Subject: Air cylinder for our transfer stations, 20,000 a year

Hello,

We build transfer and clamping stations for a large car maker. Our contract is renegotiated every year, and line stoppages count against us. We want one double-acting air cylinder for all stations, 63 mm bore and 100 mm stroke, to the Japanese standard pattern. We need 20,000 a year.

At 0.5 MPa it must push a guided load of 1,090 N using no more than 70% of its force. Some stations hang 8 kg on the unguided rod tip, with the cylinder level. Speed is 30 to 800 mm/s. At 0.6 MPa, 8 kg at 800 mm/s or 20 kg at 500 mm/s must reach either end stop below 250 mm/s. Fitters must be able to adjust this from the port side with a hand key, and the adjuster must not come out under pressure. Our tooling stops the rod from turning.

Supply is 0.15 to 1.0 MPa, filtered to 40 micrometres, with a proof pressure of 1.5 MPa. The stations run from -20 to 70 °C.

Our brackets and pipes are fixed:
- 194 mm between mounting faces. At each end, four M8 screws on a 56.5 mm square enter up to 17 mm, and a 45 H11 hole centres the cylinder. The front hole is open, the rear one 5 mm deep.
- Rod end M18 x 1.5, with its tip 58 mm ahead of the front face when retracted. Attachments and their locknut need 35 mm from the tip. Our spanner is 18 mm.
- Rp 3/8 ports for R 3/8 fittings, both on one side, 16.5 mm in from each mounting face and 9 mm above the axis.

The body must pass through an 85 mm square opening, and the whole cylinder may weigh 2.2 kg at most. We sense position with magnetic switches clamped outside. Our fitters must be able to renew the piston and rod seals at a bench with hand tools.

Regards,
Station engineering

## Design

**What the air and the load ask**

1. **Forces.** The bore has 3,117 mm² of area, so it pushes with 1,559 N at 0.5 MPa. The 1,090 N load takes 70% of that. A 50 mm bore would push with only 982 N. At 1.0 MPa the push is 3,117 N, and this sizes the load path. With a 20 mm rod the pull is 2,803 N.

2. **Length.** The caps are 30.5 mm thick, which leaves a 133 mm barrel. That is filled by 100 mm of stroke, a 19 mm piston, two 6.2 mm spigots and two stop pads standing 0.8 mm proud.

**Holding the ends on**

3. **Four lobes instead of tie rods.** The barrel is an aluminium 6063-T6 extrusion, a 68 mm tube with four 13 mm lobes on the diagonals. Four 8 mm steel tie rods beside a plain tube would add about 0.21 kg over the barrel's length, against 0.16 kg for the lobes. They would also add long, springy parts to tighten evenly. The lobes hold the threads and give the switches something to clamp on. The wall is 2.5 mm, so hoop stress is 1.0 × 63 / (2 × 2.5) = 12.6 MPa. The barrel weighs about 0.35 kg. In steel the same section would weigh 1.0 kg and bring the cylinder to about 2.5 kg, which is too heavy. Steel would also screen the magnet.

4. **One bolt does two jobs.** The mounting screws need the corners, and so do the cap bolts. Even in an 85 mm square, the flat sides leave 42.5 - 31.5 - 2.5 = 8.5 mm outside the barrel wall. An M6 clearance hole would have under 1 mm of metal on each side, and one side is taken by the port. So each cap bolt has a 12 mm head, 24 mm long, with the M8 mounting thread inside it. Its M8 shank reaches 18 mm into a lobe. Pressure pulls each bolt with 3,117 / 4 = 779 N. Tightening to 10 N m gives about 10 / (0.2 × 0.008) = 6,250 N, so the joint stays shut.

**Guiding a rod that may carry 8 kg**

5. **Rod.** An M18 thread and 18 mm flats need a rod above 18 mm, so I take 20 mm, in C45 with hard chrome. The thread relief is 15.7 mm across, and full push gives 3,117 / 194 = 16 MPa there.

6. **Bush and wear ring.** At full stroke the middle of the bush is 162 mm behind the tip and 46 mm ahead of the wear ring's middle. The 78.5 N load then puts 78.5 × 208 / 46 = 355 N on the bush and 276 N on the ring. On a 20 x 15 mm bush that is 1.2 MPa, or 0.95 MPa m/s at top speed. The wear ring is 62.85 mm across and the piston's metal 62.2 mm, so the plastic touches the bore first.

7. **Piston in two halves.** The magnet is a closed ring, so the piston splits to take it. The rear half's rim covers the magnet and seats the wear ring over its full width. This puts guide and magnet in the same length. An M12 screw clamps both halves to the rod. Both are aluminium 6061-T6.

**Stopping without a blow**

8. **Air cushion plus pad.** A rubber pad alone would have to take 0.5 × 8 × 0.8² = 2.6 J in 0.8 mm. That averages 3,200 N on top of the air's push, and it can't be adjusted. So each half of the piston carries a 33 mm sleeve, 24 mm long. For about the last 21 mm it runs in a rubber ring, and the trapped air must leave past a needle. Fully open, the needle's gap is about 3.8 mm² and the 2.5 mm bypass is 4.9 mm², so the needle governs.

9. **The ring is also the check valve.** It floats 0.8 mm in its groove. Trapped air seats it. On reversal, port air lifts it and flows round it to the piston. A separate check valve would need its own bore beside the port and needle.

10. **Captive needle.** At 1.0 MPa the air pushes the 8 mm needle bore with 50 N, but a hand key pushes far harder. I estimate that a 2.5 mm key twists off at 4 N m, which gives 4 / (0.2 × 0.006) = 3,300 N on a dry thread. A push-in toothed ring would hold about 500 N, which 0.6 N m already reaches. So a steel ring screws into the cap's mouth and stops the needle after three turns, still 0.5 mm below the surface. Its M10 x 0.75 thread holds about 63 mm² × 185 MPa = 11,700 N in the cap, and the needle's 1.2 mm shoulder about 21 mm² × 210 MPa = 4,400 N. The thread is left-handed, so a needle forced outward tightens the ring.

**Caps full of holes**

11. **Die-cast A380.** The pockets, ribs, port boss and sleeve well come from the die, which 20,000 a year of each cap justifies. Machining from solid would turn most of the block into chips. The spigot and bush seat are turned in one chucking, so rod and bore share an axis. The 9 mm port passage carries 2.5 litres/s at 800 mm/s, at about 39 m/s.

**Making**
- Barrel: extruded, sawn, bored, lobes drilled and tapped, honed, hard anodised, bore polished.
- Caps: die-cast, turned, drilled, tapped, dovetail and retainer thread milled, painted.
- Cap bolts: cold-headed, thread rolled, head tapped, hardened.
- Rod: turned, flats milled, ground, chromed, polished.
- Piston halves, brass needles and steel retainers: turned from bar.
- Wear ring: injection-moulded PA6.
- Piston seal, rod packing, pads and cushion rings: pressed in nitrile rubber.
- Bought: bush, magnet, O-rings, piston screw and rod nut.

There are no cables. Hoses and valves belong to the station.

**Assembly and service**
1. Press the bush into the front cap and fold in the rod packing.
2. Fit cushion ring, stop pad and barrel seal to each cap, then the needle, screwed shut. Screw in the retainer anticlockwise with a two-pin driver, to 1 N m with thread locker.
3. Build O-ring, piston, seal, magnet and holder with wear ring onto the rod. Tighten the screw to 30 N m with thread locker.
4. Grease, and slide the piston into the barrel.
5. Fit the front cap over the rod, then the rear cap with its port in line. Tighten crosswise to 10 N m with thread locker.
6. Run on the nut, set the needles and test for leaks.

For new seals, take off the rod nut and undo the front cap's four bolts with an 8 mm hexagon key. The cap then slides off the rod with its packing, and the piston pulls out with its seal.

**Check against the request**
- Bore, stroke and 194 mm between faces: met.
- 1,090 N at 70% of the push: met for the theoretical push, with nothing spare. Seal drag comes out of the other 30%.
- 8 kg on the bare rod tip: the bush's 0.95 MPa m/s is moderate, as such linings usually bear about 1.8 dry. The wear ring sees 0.46 MPa. Wear life of both to be tested. A guided load will last longer.
- 30 to 800 mm/s: to be tested, above all for smooth running at 30.
- Soft stops: to be tested. I estimate under 200 mm/s at the pad, with a cushion peak near 1.4 MPa.
- 0.15 to 1.0 MPa, filtered to 40 micrometres: to be tested. Even at 0.15 MPa the pull is 420 N, against an estimated seal drag of up to 50 N.
- Proof at 1.5 MPa: to be tested. The barrel sees 19 MPa, but the thin cast walls between pockets and dimples need their stress worked out and a leak test.
- -20 to 70 °C: to be tested. The bush has at least 0.014 mm of interference at 20 °C, and heating to 70 °C takes about 0.012 mm. That margin is thin, and only this fit holds the bush. Before release, its seat must be tighter than H7, or a stop must keep it from following the rod inward.
- Rod rotation: left to your tooling, as nothing in the cylinder prevents it.
- 85 mm opening: met, 75 mm.
- 2.2 kg: met by estimate, 1.8 kg. To be weighed.
- Mounting, rod end and ports: met. The collars are 44.8 mm across and 4 mm high, the flats 18 mm, the tip 58 mm out, and the ports 16.5 mm in and 9 mm up. The rod end's 35 mm are 32 mm of thread and a 3 mm relief. The M8 thread starts 4.5 mm below the face, so short screws won't hold. One that enters 17 mm has 12.5 mm of thread; please tell us your shortest. A seized mounting screw could also turn the cap bolt, which only preload and thread locker resist. That hold must still be worked out against a seized screw, or the heads locked in the caps.
- R 3/8 fittings: met, with 11.4 mm of full thread, the most they need. There is no spot face for fittings that seal on a washer.
- Magnetic switches: to be tested. The magnet lies 5.5 mm inside the tube's surface.
- Adjuster by hand key: met, with a 2.5 mm key on the port side. Captive under pressure: not shown. The needle's shoulder holds 4,400 N against 50 N from the air and 3,300 N from the key, but grease from the O-ring could raise the key's force to 4 / (0.15 × 0.006) = 4,400 N. The shoulder must become thicker than 1.2 mm, then be tested with both. The retainer does come out with its own two-pin driver, so the air must be off first.
- Bench service: met for piston and rod seals. A new needle O-ring also needs a two-pin driver for the retainer.
- 20,000 a year: the processes above suit it.

design.py (build123d, millimetres) builds the pieces and their assembly, and ends with product, the parts list, where each made piece names the folder of its shop programs. Its other words: bodies: what moves as one, the first standing still; joins: how the copies of a body hold; joints: a tree, each at 0 in the pose drawn; holds_by: the pair that keeps a setting, or hand, or load; flexible: thin and springy; stops: copies that meet at the end of a range; order: each copy with the way it comes from, and how far; show: about six seconds of the product at work; yearly: how many are made in a year; spec: the ratings, loads, sizes and flows of such a product; drives: what moves each axis; tools: tool points with their payload; tolerances: datums, sizes and fits that matter, by piece.

FILE: design.py
"""Double-acting air cylinder, 63 bore x 100 stroke, Japanese standard pattern, with adjustable cushions."""

import functools
import math

from build123d import *


BORE = 63
STROKE = 100
BODY_L = 94 + STROKE  # across the caps' outer faces
WORK_BAR, MOST_BAR, LOAD_SHARE = 5, 10, 0.7  # a moving load takes 70% of the force at most
LEAD_IN, EDGE_BREAK = 0.5, 0.3  # chamfers on seats and spigots, and on the mouths of holes
SEAL_LEAD, SEAL_LEAD_L = 0.5, 1.5  # the shallow chamfer that a seal is pushed past
LEAD_ANGLE, BUSH_LEAD_L, BORE_LEAD_L = 20, 1, 2.3  # lead-ins of the bush and its seat, and of the barrel, whose mouth is wider than the fitted seals

# Caps: z = 0 is the outer face, +z runs toward the barrel, port and needle open to -y.
CAP_W, CAP_T, CAP_R, CAP_EDGE = 75, 30.5, 3, 0.6
SIDE_DRAFT, CORE_DRAFT = 0.9, 2
FRONT, REAR = -1, 1  # the side of x on which each cap has its port
BOLT_SQUARE = 56.5  # mounting pattern, ISO 15552 and JIS, 63 bore
COLLAR_D, COLLAR_H, COLLAR_PLAY = 45, 4, 0.2  # centres a flange, foot or clevis with a 45 H11 hole
NOSE_D, NOSE_L = 36, 14
HUB_D, RIM_INSIDE, CORNER_BOSS_R = 47, 68.6, 9
POCKET_R, CELL_R, POCKET_FILLET = 3, 2.5, 1
RIB_W, RIB_DROP, RIBS = 2.4, 4, 8
POCKET_DEPTH, PORT_SHELF, NEEDLE_SHELF, SLOT_W = 27, 11, 17, 5.6
SPIGOT_D, SPIGOT_H = BORE - 0.06, 6.2  # turned f8 with the bush's seat: it centres the cap in the H8 bore
BARREL_RING_D, BARREL_GROOVE_D, BARREL_GROOVE_W, BARREL_GROOVE_AT = 60, 60.7, 2, 2.5  # the O-ring lies past the barrel's lead-in
PAD_R, PAD_DEPTH, PAD_GAP = 25.6, 2, 30  # the stop pad's groove leaves so many degrees free for the bypass
DOVETAIL_W, DOVETAIL_ANGLE, DOVETAIL_END_D = 7, 76, 7.2
# Blind cored dimples thin the metal round port and needle: four under the stop pad, one in its gap, one under a lobe, outside the seal.
SAVERS = [(PAD_R, -19, 3.8, 9.5), (PAD_R, 0, 3.8, 8.5), (PAD_R, 19, 3.8, 9.5), (PAD_R, 38, 3.8, 10.7), (27.5, -34, 3, 8.5), (34.3, 36.5, 2.8, 5.5)]  # radius, angle from the port's side, diameter, depth
WELL_D, FRONT_WELL_Z, REAR_WELL_Z = 36, 11.5, 1  # takes the cushion sleeve
BUSH_BOSS_D, MOAT_Z = 27.6, 1  # the well runs on round the bush's boss
RECESS_D, RECESS_W, RECESS_LIP_D, RECESS_LIP = 41.6, 5.5, 37.4, 1.5  # groove of the cushion ring, and the lip that keeps it in
NOSE_MOUTH_D = 25
NOSE_MOUTH_L, NOSE_LIP_D, NOSE_LIP = 1.5, 22.4, 1.5  # the lip behind the mouth backs the rod packing's heel
GLAND_D, GLAND_L, THROAT_D = 28, 6.5, 21  # groove of the rod packing
BOLT_BORE_D = 12.5
BOLT_SEAT_Z, BOLT_CLEAR_D = 24.5, 8.5

PORT_Z, PORT_OFFSET, PORT_BOSS_D = 16.5, 9, 22
PORT_D, PORT_PITCH, PORT_CORE_D, PORT_MOUTH_D = 16.66, 1.337, 15, 17.5
PORT_THREAD_L, PORT_DEPTH = 15, 17.2  # 11.4 of full thread ahead of the tap's lead
PASSAGE_D, PASSAGE_DEPTH = 9, 27

# Cushion valve: depths run from the cap's side, with the needle shut.
NEEDLE_Z, NEEDLE_OFFSET = 23, 12
MOUTH_D, MOUTH_PITCH, MOUTH_DEPTH, MOUTH_BREAK = 10, 0.75, 3.2, 0.4  # a left-hand thread takes the retainer
VALVE_BORE_D, VALVE_BORE_DEPTH = 8, 10
NEEDLE_THREAD_D, NEEDLE_PITCH, VALVE_CORE_D, VALVE_THREAD_DEPTH = 6, 0.5, 5.5, 16.8
SEAT_D, SEAT_DEPTH, SEAT_END = 3.5, 20.8, 27
BYPASS_D, BYPASS_R, BYPASS_ANGLE = 2.5, 23.2, 34  # drilled in full metal from the spigot's face, between the stop pad's ends
NEEDLE_TURNS = 3
NEEDLE_LIFT = NEEDLE_TURNS * NEEDLE_PITCH
NEEDLE_TOP, NEEDLE_NECK_D, NEEDLE_KEY, NEEDLE_KEY_L, NEEDLE_PILOT_L = 2, 5, 2.5, 3.5, 4
NEEDLE_HEAD_D, NEEDLE_LAND, NEEDLE_GROOVE_D, NEEDLE_GROOVE_W = 7.9, 1.2, 5.6, 2
NEEDLE_RELIEF_D, NEEDLE_RELIEF_W, NEEDLE_THREAD_L = 5.2, 1.5, 5.4
NEEDLE_STEM_D, NEEDLE_TIP_D, NEEDLE_CONE, NEEDLE_BREAK = 4.2, 2.7, 15, 0.2
NEEDLE_RING_D, O_RING_CORD = 5.5, 1.5
RETAINER_T, RETAINER_HOLE_D = 2.9, 5.4
RETAINER_PIN_D, RETAINER_PIN_R, RETAINER_PIN_L = 1, 3.7, 1  # two blind holes for its driver

# Barrel
TUBE_D, LOBE_W, LOBE_FILLET = 68, 13, 1.5
BARREL_L = BODY_L - 2 * CAP_T
LOBE_HOLE_D, LOBE_DRILL_L, LOBE_THREAD_L = 6, 24, 21  # extruded small, then drilled true to the bore

# Cap bolts: an M8 shank, and an M8 mounting thread in the head.
BOLT_D, BOLT_PITCH, BOLT_CORE_D = 8, 1.25, 6.8
BOLT_HEAD_D, BOLT_HEAD_L, BOLT_KEY, BOLT_KEY_L = 12, 24, 8.1, 4
MOUNT_THREAD_L = 17  # full thread, from the cap's face
MOUNT_TAP_L = MOUNT_THREAD_L + 2  # the tap's lead runs on past it
BOLT_NECK_R, BOLT_SEAT_R, BOLT_CROWN_R, BOLT_PUNCH_ANGLE = 0.2, 0.3, 0.5, 160
BOLT_HOLE_L, BOLT_SHANK_L, BOLT_PLAIN_L, BOLT_TIP = 20.5, 24, 3, 0.8

# Rod and nut: the end is M18 x 1.5 to ISO 261, for a rod eye, fork or floating joint.
ROD_D = 20
ROD_GROUND_D = ROD_D - 0.07  # f7 once it carries 20 microns of chrome
ROD_OUT = 58  # tip to the front face, retracted
ROD_THREAD_D, ROD_PITCH, ROD_END_L, ROD_TIP = 18, 1.5, 35, 1.5
ROD_RELIEF_D, ROD_RELIEF_W = 15.7, 3
ROD_FLATS, ROD_NECK_D, ROD_NECK_L, ROD_LEAD_L = 18, 19.5, 7, 1
ROD_GROOVE_D, ROD_GROOVE_W, ROD_GROOVE_AT, ROD_RING_D = 17.6, 2, 3.5, 17
NUT_AF, NUT_T, NUT_TURN = 27, 11, 30
BUSH_OD, BUSH_L, BUSH_JOINT = 23, 15, 0.3  # sold 0.035 to 0.075 oversize for an H7 seat, and drawn as pressed in

# Piston and magnet holder: z = 0 is the piston's front face, +z runs to the rear.
PAD_RISE = 0.8  # the stop pads stand so far above the spigots
PISTON_L = BARREL_L - STROKE - 2 * (SPIGOT_H + PAD_RISE)
PISTON_D = 62.2
SLEEVE_D, SLEEVE_L, SLEEVE_TIP_D, SLEEVE_TAPER_L = 33, 24, 32.6, 13
SLEEVE_TIP_R, SLEEVE_ROOT_R = 2, 0.6
ROD_SEAT = 3.5  # the rod ends so far before the piston's face
SEAL_AT, SEAL_GROOVE_W, SEAL_GROOVE_D = 2, 4, 54
WEAR_AT, WEAR_GROOVE_W, WEAR_GROOVE_D = 7.5, 10, 59.8  # the holder's rim seats the wear ring over its whole width
MAGNET_OD, MAGNET_ID, MAGNET_T, MAGNET_PLAY = 57, 41, 5, 0.2  # it lies inside that rim
PILOT_D, PILOT_L, PILOT_PLAY = 24, 3.5, 0.05
FACE_GROOVE_D, FACE_GROOVE_R, FACE_GROOVE_DEPTH = 41, 2.5, 1.2  # spreads the air over the piston's face
SCREW_D, SCREW_PITCH, SCREW_L, SCREW_HEAD_D, SCREW_KEY = 12, 1.75, 40, 18, 10
SCREW_CLEAR_D, SCREW_CORE_D, SCREW_WELL_D, SCREW_SEAT = 13, 10.2, 20, 22.5
ROD_TAP_L, ROD_DRILL_L = 18, 22

# Seals and rings, drawn as moulded: they stand into what they press on.
# Stop pad, cushion ring and rod packing are 90 Shore A, the piston seal and O-rings 70; all are fitted greased.
PACKING_L, PACKING_HOLLOW, PACKING_PLAY, LIP_SQUEEZE = 6.2, 2.8, 0.1, 0.4
WIPER_D, WIPER_L = 24.4, 2.8
SEAL_W, SEAL_FOOT, SEAL_CROWN, SEAL_WAIST, SEAL_FOLD = 3.4, 1.1, 1.3, 1.5, 0.9
SEAL_STRETCH, SEAL_SQUEEZE, SEAL_GREASE = 0.2, 0.3, 0.4  # at the foot, at the crowns, and the groove between them
PAD_PLAY, PAD_HOLLOW_W, PAD_HOLLOW_H = 0.05, 2, 0.7
CUSHION_OD, CUSHION_BODY_L, CUSHION_L, CUSHION_EDGE, CUSHION_SQUEEZE = 40, 3.4, 6.5, 6, 0.4
CUSHION_LIFT, CUSHION_FOOT_D, CUSHION_SLOTS, CUSHION_SLOT_W = 0.8, 36.8, 8, 7
WEAR_W, WEAR_OD, WEAR_GAP, WEAR_DRAFT = 9.6, BORE - 0.15, 5, 0.6  # it bears before the rod cocks in its bush; the split leaves room to swell


def tan(degrees):
    return math.tan(math.radians(degrees))


BORE_LEAD, BUSH_LEAD = BORE_LEAD_L * tan(LEAD_ANGLE), BUSH_LEAD_L * tan(LEAD_ANGLE)
SPIGOT_Z = CAP_T + SPIGOT_H
BARREL_GROOVE_Z = CAP_T + BARREL_GROOVE_AT
PAD_Z = SPIGOT_Z - PAD_DEPTH
DOVETAIL_MOUTH = DOVETAIL_W - 2 * PAD_DEPTH / tan(DOVETAIL_ANGLE)
RECESS_Z = SPIGOT_Z - RECESS_LIP - RECESS_W
GLAND_Z = NOSE_MOUTH_L + NOSE_LIP - NOSE_L
BUSH_Z = FRONT_WELL_Z - BUSH_L
LOBE_R = BOLT_SQUARE / math.sqrt(2)
PISTON_X = BODY_L - SPIGOT_Z - PAD_RISE - PISTON_L  # retracted
ROD_L = ROD_OUT + PISTON_X - ROD_SEAT
HUB_Z = WEAR_AT + MAGNET_T
RIM_Z, FLANGE_Z = WEAR_AT + MAGNET_PLAY, HUB_Z + MAGNET_PLAY  # the holder's rim and flange stay clear of piston and magnet
PILOT_Z = FLANGE_Z + PILOT_L  # the holder seats here, straight under the screw's head
NEEDLE_SHOULDER = MOUTH_DEPTH + NEEDLE_LIFT
NEEDLE_GROOVE = NEEDLE_SHOULDER + NEEDLE_LAND
NEEDLE_RELIEF = NEEDLE_GROOVE + NEEDLE_GROOVE_W + NEEDLE_LAND
NEEDLE_THREAD = NEEDLE_RELIEF + NEEDLE_RELIEF_W
NEEDLE_STEM = NEEDLE_THREAD + NEEDLE_THREAD_L
NEEDLE_CONE_START = SEAT_DEPTH - (NEEDLE_STEM_D - SEAT_D) / 2 / tan(NEEDLE_CONE)
NEEDLE_TIP = SEAT_DEPTH + (SEAT_D - NEEDLE_TIP_D) / 2 / tan(NEEDLE_CONE)
NEEDLE_SOCKET = NEEDLE_KEY + 0.04
ON_FACE = (Align.CENTER, Align.CENTER, Align.MIN)


def drill_point(d, angle=140):
    return d / 2 / tan(angle / 2)


def section(points, rounds=(), plane=Plane.XZ):
    """A half section through (radius, height) points; rounds: (point, radius) for each corner that is rounded."""
    with BuildSketch() as half:
        with BuildLine():
            Polyline(*points, close=True)
        make_face()
        for point, radius in rounds:
            fillet(half.vertices().sort_by_distance((*point, 0))[0], radius)
    return plane * half.sketch


def side_plane(x, z):
    """Section plane of a hole in a cap's port side: radius along x, depth along +y."""
    return Plane(origin=(x, -CAP_W / 2, z), x_dir=(1, 0, 0), z_dir=(0, 0, 1))


def side_axis(x, z):
    return Axis((x, 0, z), (0, 1, 0))


def pocket_outline():
    """What the rim, the corner bosses and the hub leave of a cap's outer face."""
    with BuildSketch() as outline:
        Rectangle(RIM_INSIDE, RIM_INSIDE)
        with GridLocations(BOLT_SQUARE + 2 * CORNER_BOSS_R, BOLT_SQUARE + 2 * CORNER_BOSS_R, 2, 2):
            RectangleRounded(4 * CORNER_BOSS_R, 4 * CORNER_BOSS_R, CORNER_BOSS_R, mode=Mode.SUBTRACT)
        fillet([v for v in outline.vertices() if max(abs(v.X), abs(v.Y)) > RIM_INSIDE / 2 - 0.01], POCKET_R)
        Circle(HUB_D / 2, mode=Mode.SUBTRACT)
    return outline.sketch


def cored(outline, depth, floor_r=0):
    """A cast pocket along +z, with draft and a rounded floor."""
    with BuildPart() as pocket:
        extrude(outline, depth, dir=(0, 0, 1))
        draft(pocket.faces().sort_by(Axis.Z)[1:-1], Plane.XY, CORE_DRAFT)
        if floor_r:
            fillet(pocket.faces().sort_by(Axis.Z)[-1].edges(), floor_r)
    return pocket.part


@functools.cache
def cap_pockets(hand):
    """The cored room in a cap's outer face: a shallow ring, and eight deep cells between the ribs."""
    ring, rib = pocket_outline(), RIB_W - 2 * RIB_DROP * tan(CORE_DRAFT)
    with BuildSketch() as cells:
        add(ring)
        with PolarLocations(CAP_W / 2, RIBS):
            Rectangle(CAP_W, rib, mode=Mode.SUBTRACT)
        fillet([v for v in cells.vertices() if min(abs(v.X), abs(v.Y), abs(abs(v.X) - abs(v.Y))) < RIB_W], CELL_R)
    by_y = cells.faces().sort_by(lambda cell: cell.center().Y)
    needle_cell, port_cell = by_y[:2].sort_by(lambda cell: hand * cell.center().X)
    plain_cells = by_y[2:]
    with BuildSketch() as slot:  # keeps the metal between port and needle thin
        add(needle_cell)
        Rectangle(rib + 2 * SLOT_W, 2 * CAP_W, mode=Mode.INTERSECT)
        fillet([v for v in slot.vertices() if abs(v.X) > SLOT_W], CELL_R)
    with BuildPart() as room:
        add(cored(ring, RIB_DROP))
        add(cored(port_cell, PORT_SHELF, POCKET_FILLET))
        with Locations(Location((hand * PORT_OFFSET, 0, PORT_Z), (90, 0, 0))):
            Cylinder(PORT_BOSS_D / 2, CAP_W / 2, align=ON_FACE, mode=Mode.SUBTRACT)
        add(cored(needle_cell, NEEDLE_SHELF, POCKET_FILLET))
        for cell in (*plain_cells, slot.face()):
            add(cored(cell, POCKET_DEPTH, POCKET_FILLET))
    return room.part


def saver_place(hand, radius, angle):
    return Rot(0, 0, hand * angle) * Location((0, -radius, SPIGOT_Z if radius < SPIGOT_D / 2 else CAP_T), (180, 0, 0))


def bypass_turn(hand):
    """Turns +x to where the bypass and the stop pad's gap lie."""
    return Rot(0, 0, -90 - hand * BYPASS_ANGLE)


def bypass_place(hand):
    return bypass_turn(hand) * Pos(BYPASS_R, 0, SPIGOT_Z)


def pad_ends(hand):
    return [bypass_turn(hand) * Rot(0, 0, way * PAD_GAP / 2) * Pos(PAD_R, 0, SPIGOT_Z) for way in (1, -1)]


def open_ring(points, rounds=()):
    """A section turned about z, with the stop pad's gap left open toward +x."""
    with BuildPart() as ring:
        revolve(section(points, rounds, Plane.XZ.rotated((0, 0, PAD_GAP / 2))), Axis.Z, 360 - PAD_GAP)
    return ring.part


@functools.cache
def cap_blank(hand):
    """A cap without its holes: drafted square, pocketed face, collar or nose, and spigot."""
    lean, root = tan(CORE_DRAFT), (COLLAR_D - COLLAR_PLAY) / 2
    collar, nose = (root - COLLAR_H * lean, -COLLAR_H), (NOSE_D / 2 - (NOSE_L - COLLAR_H) * lean, -NOSE_L)
    nose_root = (NOSE_D / 2, -COLLAR_H)
    if hand == FRONT:
        boss = section([(0, 0), (root, 0), collar, nose_root, nose, (0, -NOSE_L)], [(collar, CAP_EDGE), (nose_root, POCKET_FILLET), (nose, CAP_EDGE)])
    else:
        boss = section([(0, 0), (root, 0), collar, (0, -COLLAR_H)], [(collar, CAP_EDGE)])
    pockets = cap_pockets(hand)
    savers = [saver_place(hand, radius, angle) * cored(Circle(d / 2), depth, POCKET_FILLET) for radius, angle, d, depth in SAVERS]
    with BuildPart() as cap:
        with BuildSketch(Plane((0, 0, CAP_T), z_dir=(0, 0, -1))):
            RectangleRounded(CAP_W, CAP_W, CAP_R)
        extrude(amount=CAP_T, taper=SIDE_DRAFT)
        fillet(cap.faces().sort_by(Axis.Z)[0].edges(), CAP_EDGE)
        add(pockets, mode=Mode.SUBTRACT)
        revolve(boss, Axis.Z)
        with Locations((0, 0, CAP_T)):
            Cylinder(SPIGOT_D / 2, SPIGOT_H, align=ON_FACE)
        chamfer(cap.faces().sort_by(Axis.Z)[-1].edges(), EDGE_BREAK)
        add(savers, mode=Mode.SUBTRACT)
    return cap.part


def well_corner(floor):
    return WELL_D / 2 - (RECESS_Z - floor) * tan(CORE_DRAFT), floor


def well_floor(hand):
    """The cast floor of the sleeve's well, from the middle outward, and its rounded corners."""
    if hand == REAR:
        return [well_corner(REAR_WELL_Z)], [(well_corner(REAR_WELL_Z), POCKET_FILLET)]
    points = [(BUSH_BOSS_D / 2, FRONT_WELL_Z), (BUSH_BOSS_D / 2 + (FRONT_WELL_Z - MOAT_Z) * tan(CORE_DRAFT), MOAT_Z), well_corner(MOAT_Z)]
    return points, [(point, POCKET_FILLET) for point in points]


def machined_cap(hand, bore):
    """The blank with its central bore, grooves, bolt holes, port, cushion valve and bypass."""
    port_x, needle_x = hand * PORT_OFFSET, -hand * NEEDLE_OFFSET
    port = section([
        (0, 0), (PORT_MOUTH_D / 2, 0), (PORT_D / 2, (PORT_MOUTH_D - PORT_D) / 2), (PORT_D / 2, PORT_THREAD_L), (PORT_CORE_D / 2, PORT_THREAD_L), (PORT_CORE_D / 2, PORT_DEPTH),
        (PASSAGE_D / 2, PORT_DEPTH + drill_point(PORT_CORE_D - PASSAGE_D)), (PASSAGE_D / 2, PASSAGE_DEPTH), (0, PASSAGE_DEPTH + drill_point(PASSAGE_D)),
    ], plane=side_plane(port_x, PORT_Z))
    valve = section([
        (0, 0), (MOUTH_D / 2 + MOUTH_BREAK, 0), (MOUTH_D / 2, MOUTH_BREAK), (MOUTH_D / 2, MOUTH_DEPTH), (VALVE_BORE_D / 2 + EDGE_BREAK, MOUTH_DEPTH), (VALVE_BORE_D / 2, MOUTH_DEPTH + EDGE_BREAK / tan(30)),
        (VALVE_BORE_D / 2, VALVE_BORE_DEPTH), (NEEDLE_THREAD_D / 2, VALVE_BORE_DEPTH), (NEEDLE_THREAD_D / 2, VALVE_THREAD_DEPTH), (VALVE_CORE_D / 2, VALVE_THREAD_DEPTH),
        (VALVE_CORE_D / 2, SEAT_DEPTH), (SEAT_D / 2, SEAT_DEPTH), (SEAT_D / 2, SEAT_END), (0, SEAT_END + drill_point(SEAT_D)),
    ], plane=side_plane(needle_x, NEEDLE_Z))
    floor, rounds = well_floor(hand)
    lip, lip_z = RECESS_LIP_D / 2, SPIGOT_Z - RECESS_LIP
    recess = [(WELL_D / 2, RECESS_Z), (RECESS_D / 2, RECESS_Z), (RECESS_D / 2, lip_z), (lip, lip_z), (lip, SPIGOT_Z - LEAD_IN), (lip + LEAD_IN, SPIGOT_Z), (0, SPIGOT_Z)]
    blank, middle = cap_blank(hand), section([*bore, *floor, *recess], rounds)
    dovetail = bypass_turn(hand) * open_ring([
        (PAD_R - DOVETAIL_W / 2, PAD_Z), (PAD_R + DOVETAIL_W / 2, PAD_Z), (PAD_R + DOVETAIL_MOUTH / 2, SPIGOT_Z), (PAD_R - DOVETAIL_MOUTH / 2, SPIGOT_Z),
    ])
    with BuildPart() as cap:
        add(blank)
        revolve(middle, Axis.Z, mode=Mode.SUBTRACT)
        with BuildSketch(Plane.XY.offset(BARREL_GROOVE_Z)):
            Circle(CAP_W / 2)
            Circle(BARREL_GROOVE_D / 2, mode=Mode.SUBTRACT)
        extrude(amount=BARREL_GROOVE_W, mode=Mode.SUBTRACT)
        with Locations(*pad_ends(hand)):
            Hole(DOVETAIL_END_D / 2, PAD_DEPTH)
        add(dovetail, mode=Mode.SUBTRACT)
        with Locations(Plane((0, 0, 0), z_dir=(0, 0, -1))), GridLocations(BOLT_SQUARE, BOLT_SQUARE, 2, 2):
            CounterBoreHole(BOLT_CLEAR_D / 2, BOLT_BORE_D / 2, BOLT_SEAT_Z)
            CounterSinkHole(BOLT_CLEAR_D / 2, BOLT_BORE_D / 2 + EDGE_BREAK, counter_sink_angle=90)
        revolve(port, side_axis(port_x, PORT_Z), mode=Mode.SUBTRACT)
        revolve(valve, side_axis(needle_x, NEEDLE_Z), mode=Mode.SUBTRACT)
        with Locations(bypass_place(hand)):
            CounterSinkHole(BYPASS_D / 2, BYPASS_D / 2 + EDGE_BREAK, SPIGOT_Z - NEEDLE_Z, counter_sink_angle=90)
    return cap.part


def nose_mouth():
    """The cast opening in the nose, which takes the packing's wiper."""
    r = NOSE_MOUTH_D / 2
    return [(0, -NOSE_L), (r + EDGE_BREAK, -NOSE_L), (r, EDGE_BREAK - NOSE_L), (r - (NOSE_MOUTH_L - EDGE_BREAK) * tan(CORE_DRAFT), NOSE_MOUTH_L - NOSE_L)]


def make_front_cap():
    lip = NOSE_LIP_D / 2
    return machined_cap(FRONT, [
        *nose_mouth(), (lip, NOSE_MOUTH_L - NOSE_L), (lip, GLAND_Z - EDGE_BREAK), (lip + EDGE_BREAK, GLAND_Z),
        (GLAND_D / 2, GLAND_Z), (GLAND_D / 2, GLAND_Z + GLAND_L), (THROAT_D / 2, GLAND_Z + GLAND_L), (THROAT_D / 2, BUSH_Z),
        (BUSH_OD / 2, BUSH_Z), (BUSH_OD / 2, FRONT_WELL_Z - BUSH_LEAD_L), (BUSH_OD / 2 + BUSH_LEAD, FRONT_WELL_Z),
    ])


def make_rear_cap():
    return machined_cap(REAR, [(0, REAR_WELL_Z)])


def barrel_outline():
    with BuildSketch() as outline:
        Circle(TUBE_D / 2)
        with PolarLocations(LOBE_R / 2, 4, start_angle=45):
            SlotCenterToCenter(LOBE_R, LOBE_W)
        fillet([v for v in outline.vertices() if abs(math.hypot(v.X, v.Y) - TUBE_D / 2) < 0.01 and abs(v.Y) > LOBE_W], LOBE_FILLET)
    return outline.sketch


def make_barrel():
    outline = barrel_outline()
    with BuildPart() as barrel:
        extrude(outline, BARREL_L)
        Hole(BORE / 2)
        with GridLocations(BOLT_SQUARE, BOLT_SQUARE, 2, 2):
            Hole(LOBE_HOLE_D / 2)
        for end in (Plane((0, 0, 0), z_dir=(0, 0, -1)), Plane.XY.offset(BARREL_L)):
            with Locations(end):
                CounterSinkHole(BORE / 2, BORE / 2 + BORE_LEAD, depth=BORE_LEAD_L, counter_sink_angle=2 * LEAD_ANGLE)
                with GridLocations(BOLT_SQUARE, BOLT_SQUARE, 2, 2):
                    Hole(BOLT_CORE_D / 2, LOBE_DRILL_L)
                    CounterSinkHole(BOLT_D / 2, BOLT_D / 2 + EDGE_BREAK, depth=LOBE_THREAD_L, counter_sink_angle=90)
    return barrel.part


def make_cap_bolt():
    """z = 0 under the head; the shank points to -z."""
    head, shank, top = BOLT_HEAD_D / 2, BOLT_D / 2, BOLT_HEAD_L
    thread_end = BOLT_SEAT_Z - MOUNT_TAP_L
    half = section([
        (0, -BOLT_SHANK_L), (shank - BOLT_TIP, -BOLT_SHANK_L), (shank, BOLT_TIP - BOLT_SHANK_L), (shank, 0), (head, 0), (head, top), (shank, top),
        (shank, thread_end), (BOLT_CORE_D / 2, thread_end), (BOLT_CORE_D / 2, top - BOLT_HOLE_L), (0, top - BOLT_HOLE_L - drill_point(BOLT_CORE_D, BOLT_PUNCH_ANGLE)),
    ], [((shank, 0), BOLT_NECK_R), ((head, 0), BOLT_SEAT_R), ((head, top), BOLT_CROWN_R)])
    with BuildPart() as bolt:
        revolve(half, Axis.Z)
        with BuildSketch(Plane.XY.offset(top)):
            RegularPolygon(BOLT_KEY / 2, 6, major_radius=False)
        extrude(amount=-BOLT_KEY_L, mode=Mode.SUBTRACT)
    return bolt.part


def make_rod():
    """z = 0 at the threaded tip; +z runs to the piston."""
    r, thread, neck = ROD_GROUND_D / 2, ROD_THREAD_D / 2, ROD_NECK_D / 2
    relief, neck_end, groove = ROD_END_L - ROD_RELIEF_W, ROD_END_L + ROD_NECK_L, ROD_L - ROD_GROOVE_AT
    half = section([
        (0, 0), (thread - ROD_TIP, 0), (thread, ROD_TIP), (thread, relief), (ROD_RELIEF_D / 2, relief), (ROD_RELIEF_D / 2, ROD_END_L),
        (neck - EDGE_BREAK, ROD_END_L), (neck, ROD_END_L + EDGE_BREAK), (neck, neck_end), (r, neck_end + ROD_LEAD_L),
        (r, groove - ROD_GROOVE_W), (ROD_GROOVE_D / 2, groove - ROD_GROOVE_W), (ROD_GROOVE_D / 2, groove), (r, groove), (r, ROD_L - ROD_LEAD_L), (r - LEAD_IN, ROD_L),
        (SCREW_D / 2 + LEAD_IN, ROD_L), (SCREW_D / 2, ROD_L - LEAD_IN), (SCREW_D / 2, ROD_L - ROD_TAP_L), (SCREW_CORE_D / 2, ROD_L - ROD_TAP_L),
        (SCREW_CORE_D / 2, ROD_L - ROD_DRILL_L), (0, ROD_L - ROD_DRILL_L - drill_point(SCREW_CORE_D)),
    ])
    with BuildPart() as rod:
        revolve(half, Axis.Z)
        with Locations((0, 0, ROD_END_L)), GridLocations(0, ROD_FLATS + ROD_D, 1, 2):
            Box(ROD_D, ROD_D, ROD_NECK_L, align=ON_FACE, mode=Mode.SUBTRACT)
    return rod.part


def make_piston():
    r, sleeve, seat, hub = PISTON_D / 2, SLEEVE_D / 2, ROD_D / 2, MAGNET_ID / 2 - MAGNET_PLAY
    pilot = (PILOT_D - PILOT_PLAY) / 2
    tip = (SLEEVE_TIP_D / 2, -SLEEVE_L)
    half = section([
        (seat + SEAL_LEAD, -SLEEVE_L), tip, (sleeve, SLEEVE_TAPER_L - SLEEVE_L), (sleeve, 0), (r - LEAD_IN, 0), (r, LEAD_IN),
        (r, SEAL_AT), (SEAL_GROOVE_D / 2, SEAL_AT), (SEAL_GROOVE_D / 2, SEAL_AT + SEAL_GROOVE_W), (r, SEAL_AT + SEAL_GROOVE_W),
        (r, WEAR_AT), (hub, WEAR_AT), (hub, HUB_Z - LEAD_IN), (hub - LEAD_IN, HUB_Z),
        (pilot, HUB_Z), (pilot, PILOT_Z - LEAD_IN), (pilot - LEAD_IN, PILOT_Z), (SCREW_CLEAR_D / 2, PILOT_Z),
        (SCREW_CLEAR_D / 2, -ROD_SEAT), (seat, -ROD_SEAT), (seat, SEAL_LEAD_L - SLEEVE_L),
    ], [(tip, SLEEVE_TIP_R), ((sleeve, 0), SLEEVE_ROOT_R)])
    with BuildPart() as piston:
        revolve(half, Axis.Z)
        with Locations((0, 0, FACE_GROOVE_DEPTH - FACE_GROOVE_R)):
            Torus(FACE_GROOVE_D / 2, FACE_GROOVE_R, mode=Mode.SUBTRACT)
    return piston.part


def make_magnet_holder():
    r, sleeve, pilot, end = PISTON_D / 2, SLEEVE_D / 2, PILOT_D / 2, PISTON_L + SLEEVE_L
    pocket, seat = MAGNET_OD / 2 + MAGNET_PLAY, WEAR_GROOVE_D / 2
    tip, groove_end = (SLEEVE_TIP_D / 2, end), WEAR_AT + WEAR_GROOVE_W
    half = section([
        (SCREW_CLEAR_D / 2, PILOT_Z), (pilot, PILOT_Z), (pilot, FLANGE_Z + LEAD_IN), (pilot + LEAD_IN, FLANGE_Z),
        (pocket, FLANGE_Z), (pocket, RIM_Z + EDGE_BREAK), (pocket + EDGE_BREAK, RIM_Z), (seat - EDGE_BREAK, RIM_Z), (seat, RIM_Z + EDGE_BREAK),
        (seat, groove_end), (r, groove_end), (r, PISTON_L - LEAD_IN), (r - LEAD_IN, PISTON_L), (sleeve, PISTON_L), (sleeve, end - SLEEVE_TAPER_L), tip,
        (SCREW_WELL_D / 2 + LEAD_IN, end), (SCREW_WELL_D / 2, end - LEAD_IN), (SCREW_WELL_D / 2, SCREW_SEAT), (SCREW_CLEAR_D / 2, SCREW_SEAT),
    ], [(tip, SLEEVE_TIP_R), ((sleeve, PISTON_L), SLEEVE_ROOT_R)])
    with BuildPart() as holder:
        revolve(half, Axis.Z)
    return holder.part


def make_needle():
    """z = 0 is the cap's side with the needle shut; the tip points to -z."""
    head, thread, b = NEEDLE_HEAD_D / 2, NEEDLE_THREAD_D / 2, NEEDLE_BREAK
    pilot_end, groove_end = NEEDLE_TOP + NEEDLE_PILOT_L, NEEDLE_GROOVE + NEEDLE_GROOVE_W
    half = section([(r, -depth) for r, depth in [
        (0, pilot_end + drill_point(NEEDLE_KEY)), (NEEDLE_KEY / 2, pilot_end), (NEEDLE_KEY / 2, NEEDLE_TOP), (NEEDLE_NECK_D / 2 - b, NEEDLE_TOP), (NEEDLE_NECK_D / 2, NEEDLE_TOP + b),
        (NEEDLE_NECK_D / 2, NEEDLE_SHOULDER), (head - b, NEEDLE_SHOULDER), (head, NEEDLE_SHOULDER + b),
        (head, NEEDLE_GROOVE), (NEEDLE_GROOVE_D / 2, NEEDLE_GROOVE), (NEEDLE_GROOVE_D / 2, groove_end), (head, groove_end),
        (head, NEEDLE_RELIEF - b), (head - b, NEEDLE_RELIEF), (NEEDLE_RELIEF_D / 2, NEEDLE_RELIEF), (NEEDLE_RELIEF_D / 2, NEEDLE_THREAD), (thread, NEEDLE_THREAD),
        (thread, NEEDLE_STEM - LEAD_IN), (thread - LEAD_IN, NEEDLE_STEM), (NEEDLE_STEM_D / 2, NEEDLE_STEM), (NEEDLE_STEM_D / 2, NEEDLE_CONE_START),
        (NEEDLE_TIP_D / 2, NEEDLE_TIP), (0, NEEDLE_TIP),
    ]])
    with BuildPart() as needle:
        revolve(half, Axis.Z)
        with BuildSketch(Plane.XY.offset(-NEEDLE_TOP)):
            RegularPolygon(NEEDLE_SOCKET / 2, 6, major_radius=False)
        extrude(amount=-NEEDLE_KEY_L, mode=Mode.SUBTRACT)
    return needle.part


def make_retainer():
    """Screwed ring, z = 0 on the mouth's floor. Its thread is left-handed, so that a needle forced outward tightens it."""
    r, hole = MOUTH_D / 2, RETAINER_HOLE_D / 2
    half = section([
        (hole, 0), (r - MOUTH_BREAK, 0), (r, MOUTH_BREAK), (r, RETAINER_T - NEEDLE_BREAK), (r - NEEDLE_BREAK, RETAINER_T), (hole, RETAINER_T),
    ])
    with BuildPart() as ring:
        revolve(half, Axis.Z)
        with Locations((0, 0, RETAINER_T)), PolarLocations(RETAINER_PIN_R, 2):
            Hole(RETAINER_PIN_D / 2, RETAINER_PIN_L)
    return ring.part


def make_rod_packing():
    """z = 0 is the heel, on the nose's lip. The wiper reaches through that lip to -z, the two pressure lips point to +z."""
    rod, gland, middle = ROD_D / 2, GLAND_D / 2, (ROD_D + GLAND_D) / 4
    wiper, neck, collar, bore = WIPER_D / 2, NOSE_LIP_D / 2 - PACKING_PLAY, -NOSE_LIP - PACKING_PLAY, rod + 2 * PACKING_PLAY
    root = (middle, PACKING_L - PACKING_HOLLOW)
    half = section([
        (rod - LIP_SQUEEZE / 2, -WIPER_L), (rod + 0.7, -WIPER_L), (wiper, collar - 0.6), (wiper, collar), (neck, collar), (neck, -EDGE_BREAK), (neck + EDGE_BREAK, 0),
        (gland - EDGE_BREAK, 0), (gland, EDGE_BREAK), (gland, root[1]), (gland + LIP_SQUEEZE, PACKING_L - 0.7), (gland, PACKING_L), (gland - 0.9, PACKING_L),
        root, (rod + 0.9, PACKING_L), (rod, PACKING_L), (rod - LIP_SQUEEZE, PACKING_L - 0.7), (bore, root[1]), (bore, collar), (rod - LIP_SQUEEZE / 2, 0.4 - WIPER_L),
    ], [(root, 0.4)])
    with BuildPart() as packing:
        revolve(half, Axis.Z)
    return packing.part


def make_piston_seal():
    """Compact double-acting seal: a foot, two crowns with a grease groove between them, and a thin, folded waist that presses them lightly on the bore."""
    inner, outer, w = SEAL_GROOVE_D / 2 - SEAL_STRETCH, BORE / 2 + SEAL_SQUEEZE, SEAL_W / 2
    foot, crown = inner + SEAL_FOOT, outer - SEAL_CROWN
    upper, lower = ([
        (inner, way * (w - 0.5)), (inner + 0.5, way * w), (foot, way * w),
        (foot, way * SEAL_WAIST / 2), ((foot + crown) / 2, SEAL_FOLD + way * SEAL_WAIST / 2), (crown, way * SEAL_WAIST / 2),
        (crown, way * w), (outer - 0.6, way * w), (outer, way * (w - 0.5)), (outer, way * (w - 1.1)),
    ] for way in (1, -1))
    half = section([*upper, (outer - SEAL_GREASE, 0), *reversed(lower)], [(corner, 0.3) for corner in (*upper, *lower)])
    with BuildPart() as seal:
        revolve(half, Axis.Z)
    return seal.part


def make_stop_pad():
    """An open ring, snapped into the spigot's dovetail; z = 0 on its floor. A channel opposite the gap balances it, and a hollow vents the floor."""
    foot, neck, top, hollow = DOVETAIL_W / 2 - PAD_PLAY, DOVETAIL_MOUTH / 2 - PAD_PLAY, PAD_DEPTH + PAD_RISE, PAD_HOLLOW_W / 2
    side = [(hollow - EDGE_BREAK, PAD_HOLLOW_H), (hollow, 0), (foot, 0), (neck, PAD_DEPTH), (neck, top)]
    outer, inner = ([(PAD_R + way * r, z) for r, z in side] for way in (1, -1))
    ring = open_ring([*outer, *reversed(inner)], [(flank[k], 0.3) for flank in (outer, inner) for k in (2, 4)])
    with BuildPart() as pad:
        add(ring)
        with BuildSketch(Plane.XY.offset(PAD_DEPTH)):
            Polygon((0, 0), (-BORE, BORE * tan(PAD_GAP / 2)), (-BORE, -BORE * tan(PAD_GAP / 2)), align=None)
        extrude(amount=PAD_RISE, mode=Mode.SUBTRACT)
    return pad.part


def make_cushion_ring():
    """z = 0 seals on the groove's floor. Air from the port lifts the ring against the cap's lip, and flows round it and between its feet."""
    outer, lip, inner = CUSHION_OD / 2, SLEEVE_D / 2 - CUSHION_SQUEEZE, SLEEVE_D / 2 + 0.3
    half = section([
        (inner, 0), (outer - 0.3, 0), (outer, 0.3), (outer, CUSHION_BODY_L), (inner + 1.3, CUSHION_BODY_L),
        (lip + 1.1, CUSHION_L), (lip + 0.5, CUSHION_L), (lip, CUSHION_EDGE), (lip, CUSHION_EDGE - 0.5), (inner, CUSHION_BODY_L),
    ])
    with BuildPart() as ring:
        revolve(half, Axis.Z)
        with BuildSketch(Plane.XY.offset(CUSHION_BODY_L)):
            Circle(outer)
            Circle(CUSHION_FOOT_D / 2, mode=Mode.SUBTRACT)
            with PolarLocations(outer, CUSHION_SLOTS):
                Rectangle(outer / 2, CUSHION_SLOT_W, mode=Mode.SUBTRACT)
        extrude(amount=RECESS_W - CUSHION_LIFT - CUSHION_BODY_L)
    return ring.part


def make_wear_ring():
    """Split guide ring, crowned a little from its middle plane."""
    inner, outer, w = WEAR_GROOVE_D / 2, WEAR_OD / 2, WEAR_W / 2
    lean = w * tan(WEAR_DRAFT)
    half = section([(inner, 0), (inner + lean, -w), (outer - lean, -w), (outer, 0), (outer - lean, w), (inner + lean, w)])
    with BuildPart() as ring:
        revolve(half, Axis.Z)
        with BuildSketch(Plane.YZ):
            Polygon((WEAR_GAP / 2, 0), (WEAR_GAP / 2 + lean, w), (-WEAR_GAP / 2 - lean, w), (-WEAR_GAP / 2, 0), (-WEAR_GAP / 2 - lean, -w), (WEAR_GAP / 2 + lean, -w), align=None)
        extrude(amount=BORE, mode=Mode.SUBTRACT)
    return ring.part


def make_magnet():
    with BuildPart() as magnet:
        Cylinder(MAGNET_OD / 2, MAGNET_T, align=ON_FACE)
        Hole(MAGNET_ID / 2)
    return magnet.part


def make_bush():
    with BuildPart() as bush:
        Cylinder(BUSH_OD / 2, BUSH_L, align=ON_FACE)
        chamfer(bush.edges().filter_by(GeomType.CIRCLE), BUSH_LEAD_L, BUSH_LEAD, reference=bush.faces().filter_by(GeomType.CYLINDER)[0])
        Hole(ROD_D / 2)
        chamfer(bush.edges().filter_by(GeomType.CIRCLE).filter_by(lambda e: abs(e.radius - ROD_D / 2) < 0.01), EDGE_BREAK)
        with Locations((0, -BUSH_OD / 2, 0)):
            Box(BUSH_JOINT, BUSH_OD / 2, BUSH_L, align=ON_FACE, mode=Mode.SUBTRACT)
    return bush.part


def make_o_ring(inside):
    with BuildPart() as ring:
        Torus((inside + O_RING_CORD) / 2, O_RING_CORD / 2)
    return ring.part


def make_rod_nut():
    face, corner, bore = NUT_AF / 2 - 0.3, NUT_AF / math.sqrt(3), ROD_THREAD_D / 2
    drop = (corner - face) * tan(30)
    half = section([(bore + LEAD_IN, 0), (face, 0), (corner, drop), (corner, NUT_T - drop), (face, NUT_T), (bore + LEAD_IN, NUT_T), (bore, NUT_T - LEAD_IN), (bore, LEAD_IN)])
    with BuildPart() as nut:
        with BuildSketch():
            RegularPolygon(NUT_AF / 2, 6, major_radius=False)
        extrude(amount=NUT_T)
        revolve(half, Axis.Z, mode=Mode.INTERSECT)
    return nut.part


def make_piston_screw():
    with BuildPart() as screw:
        Cylinder(SCREW_HEAD_D / 2, SCREW_D, align=ON_FACE)
        chamfer(screw.edges().sort_by(Axis.Z)[-1], 1.1)
        Cylinder(SCREW_D / 2, SCREW_L, align=(Align.CENTER, Align.CENTER, Align.MAX))
        chamfer(screw.edges().sort_by(Axis.Z)[0], 0.6)
        with BuildSketch(Plane.XY.offset(SCREW_D)):
            RegularPolygon(SCREW_KEY / 2, 6, major_radius=False)
        extrude(amount=-0.55 * SCREW_D, mode=Mode.SUBTRACT)
    return screw.part

AXIS_Z = CAP_W / 2
NEEDLE_PLACES = [[x, -CAP_W / 2, AXIS_Z - NEEDLE_OFFSET] for x in (NEEDLE_Z, BODY_L - NEEDLE_Z)]

if __name__ == "__main__":
    front = Location((0, 0, AXIS_Z), (0, 90, 0))
    rear = Location((BODY_L, 0, AXIS_Z), (0, -90, 0))
    caps = (front, rear)
    rod = front * Pos(0, 0, -ROD_OUT)
    piston = front * Pos(0, 0, PISTON_X)
    valves = [Location(at, (90, 0, 0)) for at in NEEDLE_PLACES]
    half_open = Pos(0, 0, NEEDLE_LIFT / 2)
    bolt_seats = [cap * corner * Pos(0, 0, BOLT_SEAT_Z) * Rot(180, 0, 0) for cap in caps for corner in GridLocations(BOLT_SQUARE, BOLT_SQUARE, 2, 2)]
    bolt, barrel_seal, stop_pad, cushion_ring = make_cap_bolt(), make_o_ring(BARREL_RING_D), make_stop_pad(), make_cushion_ring()
    needle, needle_ring, retainer = make_needle(), make_o_ring(NEEDLE_RING_D), make_retainer()
    assembly = Compound(children=[
        front * Pos(0, 0, CAP_T) * make_barrel(),  # Barrel-1
        front * make_front_cap(),  # Front cap-1
        rear * make_rear_cap(),  # Rear cap-1
        *[seat * bolt for seat in bolt_seats],  # Cap bolt
        front * Pos(0, 0, BUSH_Z) * make_bush(),  # Rod bush-1
        front * Pos(0, 0, GLAND_Z) * make_rod_packing(),  # Rod packing-1
        *[cap * Pos(0, 0, BARREL_GROOVE_Z + BARREL_GROOVE_W / 2) * barrel_seal for cap in caps],  # Barrel seal
        *[cap * bypass_turn(hand) * Pos(0, 0, PAD_Z) * stop_pad for cap, hand in zip(caps, (FRONT, REAR))],  # Stop pad
        *[cap * Pos(0, 0, RECESS_Z) * cushion_ring for cap in caps],  # Cushion ring
        *[valve * half_open * needle for valve in valves],  # Cushion needle
        *[valve * half_open * Pos(0, 0, -NEEDLE_GROOVE - NEEDLE_GROOVE_W / 2) * needle_ring for valve in valves],  # Needle O-ring
        *[valve * Pos(0, 0, -MOUTH_DEPTH) * retainer for valve in valves],  # Needle retainer
        rod * make_rod(),  # Piston rod-1
        rod * Pos(0, 0, ROD_END_L - NUT_T) * Rot(0, 0, NUT_TURN) * make_rod_nut(),  # Rod nut-1
        rod * Pos(0, 0, ROD_L - ROD_GROOVE_AT - ROD_GROOVE_W / 2) * make_o_ring(ROD_RING_D),  # Rod O-ring-1
        piston * make_piston(),  # Piston-1
        piston * make_magnet_holder(),  # Magnet holder-1
        piston * Pos(0, 0, SEAL_AT + SEAL_GROOVE_W / 2) * make_piston_seal(),  # Piston seal-1
        piston * Pos(0, 0, WEAR_AT) * make_magnet(),  # Magnet-1
        piston * Pos(0, 0, WEAR_AT + WEAR_GROOVE_W / 2) * make_wear_ring(),  # Wear ring-1
        piston * Pos(0, 0, SCREW_SEAT) * make_piston_screw(),  # Piston screw-1
    ])


def thread(male, d, pitch, start, end):
    return {"male": male, "d": d, "pitch": pitch, "from": start, "to": end}


def cap_threads(hand):
    side, port, needle = -CAP_W / 2, hand * PORT_OFFSET, -hand * NEEDLE_OFFSET
    return [
        thread(False, PORT_D, PORT_PITCH, [port, side, PORT_Z], [port, side + PORT_THREAD_L, PORT_Z]),
        thread(False, NEEDLE_THREAD_D, NEEDLE_PITCH, [needle, side + VALVE_BORE_DEPTH, NEEDLE_Z], [needle, side + VALVE_THREAD_DEPTH, NEEDLE_Z]),
        thread(False, MOUTH_D, MOUTH_PITCH, [needle, side + MOUTH_BREAK, NEEDLE_Z], [needle, side + MOUTH_DEPTH, NEEDLE_Z]),  # left-hand
    ]


FORWARD, REARWARD, OUTWARD = [-1, 0, 0], [1, 0, 0], [0, -1, 0]


def cap_steps(cap, n, inward):
    """Cushion ring, stop pad, barrel seal and cushion valve of the n-th cap."""
    return [
        {"put": [f"Cushion ring-{n}"], "from": inward, "travel": 15},
        {"put": [f"Stop pad-{n}"], "from": inward, "travel": 15},
        {"put": [f"Barrel seal-{n}"], "from": inward, "travel": 15},
        {"group": f"{cap} needle", "steps": [{"put": [f"Cushion needle-{n}"]}, {"put": [f"Needle O-ring-{n}"], "from": OUTWARD, "travel": 10}]},
        {"put": [f"@{cap} needle"], "from": OUTWARD, "travel": 30},  # screwed in with its key
        {"put": [f"Needle retainer-{n}"], "from": OUTWARD, "travel": 10},  # screwed in with a two-pin driver
    ]


CORNERS = [(x * BOLT_SQUARE / 2, y * BOLT_SQUARE / 2) for x in (-1, 1) for y in (-1, 1)]
PISTON_AREA = math.pi * BORE ** 2 / 4
PUSH, MOST_PUSH = round(PISTON_AREA * WORK_BAR / 10), round(PISTON_AREA * MOST_BAR / 10)
HALF_RANGE = NEEDLE_TURNS * 180
PORT_PLACES = [[x, 2 - CAP_W / 2, AXIS_Z + PORT_OFFSET] for x in (PORT_Z, BODY_L - PORT_Z)]
TRAPPED_AT, TRAPPED_R = SPIGOT_Z + PAD_RISE / 2, PAD_R + DOVETAIL_W / 2 + 1  # the last of the cushion's air, beside the stop pad
ROD_TIP_AT = [-ROD_OUT, 0, AXIS_Z]
RUBBER = {"material": "rubber NBR", "finish": "black rubber"}
CAP_PAINT = "#aaa7ad paint"

product = {
    "name": "Air cylinder, 63 bore x 100 stroke, double-acting, cushioned",
    "yearly": 20000,
    "pieces": {
        "Barrel": {"folder": "barrel", "material": "aluminium 6063-T6", "finish": "anodised aluminium", "threads": [
            thread(False, BOLT_D, BOLT_PITCH, [x, y, a], [x, y, b]) for x, y in CORNERS for a, b in ((0, LOBE_THREAD_L), (BARREL_L, BARREL_L - LOBE_THREAD_L))]},
        "Front cap": {"folder": "front_cap", "material": "aluminium A380", "finish": CAP_PAINT, "threads": cap_threads(FRONT)},
        "Rear cap": {"folder": "rear_cap", "material": "aluminium A380", "finish": CAP_PAINT, "threads": cap_threads(REAR)},
        "Cap bolt": {"folder": "cap_bolt", "material": "bolt steel 23MnB4", "finish": "blackened steel", "threads": [
            thread(True, BOLT_D, BOLT_PITCH, [0, 0, -BOLT_PLAIN_L], [0, 0, -BOLT_SHANK_L]),
            thread(False, BOLT_D, BOLT_PITCH, [0, 0, BOLT_HEAD_L - BOLT_KEY_L], [0, 0, BOLT_SEAT_Z - MOUNT_TAP_L])]},
        "Piston rod": {"folder": "piston_rod", "material": "steel C45", "finish": "chrome", "threads": [
            thread(True, ROD_THREAD_D, ROD_PITCH, [0, 0, 0], [0, 0, ROD_END_L - ROD_RELIEF_W]),
            thread(False, SCREW_D, SCREW_PITCH, [0, 0, ROD_L], [0, 0, ROD_L - ROD_TAP_L])]},
        "Piston": {"folder": "piston", "material": "aluminium 6061-T6", "finish": "aluminium"},
        "Magnet holder": {"folder": "magnet_holder", "material": "aluminium 6061-T6", "finish": "aluminium"},
        "Cushion needle": {"folder": "cushion_needle", "material": "brass C360", "finish": "brass", "threads": [
            thread(True, NEEDLE_THREAD_D, NEEDLE_PITCH, [0, 0, -NEEDLE_THREAD], [0, 0, -NEEDLE_STEM])]},
        "Needle retainer": {"folder": "needle_retainer", "material": "steel C45", "finish": "blackened steel", "threads": [
            thread(True, MOUTH_D, MOUTH_PITCH, [0, 0, MOUTH_BREAK], [0, 0, RETAINER_T - NEEDLE_BREAK])]},
        "Wear ring": {"folder": "wear_ring", "material": "PA6", "finish": "white plastic", "flexible": True},
        "Rod packing": {"folder": "rod_packing", **RUBBER},
        "Piston seal": {"folder": "piston_seal", **RUBBER},
        "Stop pad": {"folder": "stop_pad", **RUBBER},
        "Cushion ring": {"folder": "cushion_ring", **RUBBER},
        "Rod bush": {"bought": f"wrapped composite bush {ROD_D} x {BUSH_OD} x {BUSH_L}", "material": "mild steel strip with sintered bronze and PTFE lining", "finish": "tin-plated steel", "grams": 11.4},
        "Magnet": {"bought": f"plastic-bonded ferrite ring magnet {MAGNET_OD} x {MAGNET_ID} x {MAGNET_T}, magnetised along", "material": "bonded ferrite", "finish": "dark brown plastic", "grams": 22},
        "Rod nut": {"bought": "hexagon thin nut JIS B 1181 M18 x 1.5", "material": "steel", "finish": "zinc steel", "grams": 32, "threads": [
            thread(False, ROD_THREAD_D, ROD_PITCH, [0, 0, 0], [0, 0, NUT_T])]},
        "Piston screw": {"bought": f"ISO4762 M{SCREW_D}x{SCREW_L}"},
        "Barrel seal": {"bought": f"ORING {BARREL_RING_D}x{O_RING_CORD}", **RUBBER},
        "Rod O-ring": {"bought": f"ORING {ROD_RING_D}x{O_RING_CORD}", **RUBBER},
        "Needle O-ring": {"bought": f"ORING {NEEDLE_RING_D}x{O_RING_CORD}", **RUBBER},
    },
    # Only its press fit keeps the wrapped bush (ISO 3547) from following the rod inward.
    "tolerances": {"Front cap": {"features": [{"at": [BUSH_OD / 2, 0, BUSH_Z + BUSH_L / 2], "size": "H7"}]}},
    # The cushion rings float in their grooves, as check valves; they are drawn seated, as part of the body
    "bodies": {
        "body": ["Barrel-1", "Front cap-1", "Rear cap-1"],
        "rod": ["Piston rod-1", "Rod nut-1", "Rod O-ring-1", "Piston-1", "Magnet holder-1", "Piston seal-1", "Magnet-1", "Wear ring-1", "Piston screw-1"],
        "front needle": ["Cushion needle-1", "Needle O-ring-1"],
        "rear needle": ["Cushion needle-2", "Needle O-ring-2"],
    },
    "joins": [
        ["Rod bush-1", "Front cap-1", "press"],
        ["Needle retainer-1", "Front cap-1", "glue"], ["Needle retainer-2", "Rear cap-1", "glue"],  # 1 N m on medium thread locker
        ["Stop pad-1", "Front cap-1", "snap"], ["Stop pad-2", "Rear cap-1", "snap"],
        ["Piston screw-1", "Piston rod-1", "glue"],  # 30 N m on medium thread locker, which a key undoes
        *[[f"Cap bolt-{n}", "Barrel-1", "glue"] for n in range(1, 9)],  # 10 N m on the same thread locker
    ],
    "joints": [
        # The round piston and rod have no key: they spin freely all round, and only their slide is driven.
        {"name": "stroke", "type": "turn-slide", "on": "body", "moves": "rod", "at": [0, 0, AXIS_Z], "axis": FORWARD, "range": {"slide": [0, STROKE]}},
        {"name": "front cushion", "type": "screw", "on": "body", "moves": "front needle", "at": NEEDLE_PLACES[0], "axis": OUTWARD, "pitch": NEEDLE_PITCH,
         "range": [-HALF_RANGE, HALF_RANGE], "holds_by": ["Needle O-ring-1", "Front cap-1"]},
        {"name": "rear cushion", "type": "screw", "on": "body", "moves": "rear needle", "at": NEEDLE_PLACES[1], "axis": OUTWARD, "pitch": NEEDLE_PITCH,
         "range": [-HALF_RANGE, HALF_RANGE], "holds_by": ["Needle O-ring-2", "Rear cap-1"]},
    ],
    "stops": [
        {"joint": "stroke.slide", "at": 0, "between": ["Magnet holder-1", "Stop pad-2"]},
        {"joint": "stroke.slide", "at": STROKE, "between": ["Piston-1", "Stop pad-1"]},
        {"joint": "front cushion", "at": -HALF_RANGE, "between": ["Cushion needle-1", "Front cap-1"]},
        {"joint": "front cushion", "at": HALF_RANGE, "between": ["Cushion needle-1", "Needle retainer-1"]},
        {"joint": "rear cushion", "at": -HALF_RANGE, "between": ["Cushion needle-2", "Rear cap-1"]},
        {"joint": "rear cushion", "at": HALF_RANGE, "between": ["Cushion needle-2", "Needle retainer-2"]},
    ],
    # Air is the only supply: 1.5 to 10 bar from the machine's valve; the rear port extends, the front port retracts. Nothing is electric.
    # Rated is the push at 5 bar, peak the push at 10 bar; the pull is a tenth less.
    "drives": [{"joint": "stroke.slide", "by": ["Barrel-1", "Piston-1"], "rated": PUSH, "peak": MOST_PUSH, "speed": 800, "brake": False}],
    # At full stroke it presses the bush with 1.2 MPa and the wear ring with 0.5 MPa.
    "tools": [{"on": "Piston rod-1", "at": ROD_TIP_AT, "payload_kg": 8}],
    "order": [
        {"group": "front head", "steps": [
            {"put": ["Front cap-1"]},
            {"put": ["Rod bush-1"], "from": REARWARD, "travel": 45},
            {"put": ["Rod packing-1"], "from": FORWARD, "travel": 15},
            *cap_steps("front", 1, REARWARD),
        ]},
        {"group": "rear head", "steps": [{"put": ["Rear cap-1"]}, *cap_steps("rear", 2, FORWARD)]},
        {"group": "piston and rod", "steps": [
            {"put": ["Piston rod-1"]},
            {"put": ["Rod O-ring-1"], "from": REARWARD, "travel": 10},
            {"put": ["Piston-1"], "from": REARWARD, "travel": 30},
            {"put": ["Piston seal-1"], "from": REARWARD, "travel": 20},
            {"put": ["Magnet-1"], "from": REARWARD, "travel": 15},
            {"group": "holder", "steps": [{"put": ["Magnet holder-1"]}, {"put": ["Wear ring-1"], "from": FORWARD, "travel": 15}]},
            {"put": ["@holder"], "from": REARWARD, "travel": 15},
            {"put": ["Piston screw-1"], "from": REARWARD, "travel": 70},
        ]},
        {"put": ["Barrel-1"]},
        {"put": ["@piston and rod"], "from": REARWARD, "travel": 230},
        {"put": ["@front head"], "from": FORWARD, "travel": 105},
        {"put": [f"Cap bolt-{n}" for n in (1, 2, 3, 4)], "from": FORWARD, "travel": 55},
        {"put": ["@rear head"], "from": REARWARD, "travel": 35},
        {"put": [f"Cap bolt-{n}" for n in (5, 6, 7, 8)], "from": REARWARD, "travel": 55},
        {"put": ["Rod nut-1"], "from": FORWARD, "travel": 40},
    ],
    "show": [
        {"move": {"front cushion": -360, "rear cushion": -360, "stroke.turn": 90}, "seconds": 0.8},
        {"move": {"stroke.slide": STROKE - SLEEVE_L}, "seconds": 0.8, "steady": True},
        {"move": {"stroke.slide": STROKE}, "seconds": 0.7},
        {"move": {"stroke.slide": SLEEVE_L}, "seconds": 0.8, "steady": True},
        {"move": {"stroke.slide": 0}, "seconds": 0.7},
        {"move": {"front cushion": 0, "rear cushion": 0, "stroke.turn": 0}, "seconds": 0.8},
        {"move": {"stroke.slide": STROKE}, "seconds": 0.7},
        {"move": {"stroke.slide": 0}, "seconds": 0.7},
    ],
    "spec": {
        "size": [ROD_OUT + BODY_L + COLLAR_H, CAP_W, CAP_W],
        "grams": 1800,
        # The M8 mounting threads lie in the cap bolts' heads
        "mates": [["Front cap-1", "Rp3/8"], ["Rear cap-1", "Rp3/8"], ["Piston rod-1", "M18x1.5"], ["Front cap-1", f"holes {BOLT_SQUARE}"], ["Rear cap-1", f"holes {BOLT_SQUARE}"]],
        "loads": [{"in": "Barrel-1", "bar": MOST_BAR}, {"joint": "stroke.slide", "newtons": MOST_PUSH}],
        "work": [{"drive": "stroke.slide", "by": "fluid", "out": "stroke.slide", "travel": STROKE, "newtons": round(LOAD_SHARE * PUSH), "rated": PUSH}],
        "flows": [
            {"of": "air", "bar": MOST_BAR, "in": PORT_PLACES[0], "out": [BODY_L / 2, 0, AXIS_Z + BORE / 3], "open": {"stroke.slide": 0}, "bore": 6},
            {"of": "air", "bar": MOST_BAR, "in": PORT_PLACES[1], "out": [BODY_L / 2, 0, AXIS_Z + BORE / 3], "open": {"stroke.slide": STROKE}, "bore": 6},
            {"of": "air", "bar": MOST_BAR, "in": [TRAPPED_AT, 0, AXIS_Z + TRAPPED_R], "out": PORT_PLACES[0],
             "open": {"stroke.slide": STROKE, "front cushion": HALF_RANGE}, "shut": {"stroke.slide": STROKE, "front cushion": -HALF_RANGE}},
            {"of": "air", "bar": MOST_BAR, "in": [BODY_L - TRAPPED_AT, 0, AXIS_Z + TRAPPED_R], "out": PORT_PLACES[1],
             "open": {"rear cushion": HALF_RANGE}, "shut": {"rear cushion": -HALF_RANGE}},
        ],
    },
}
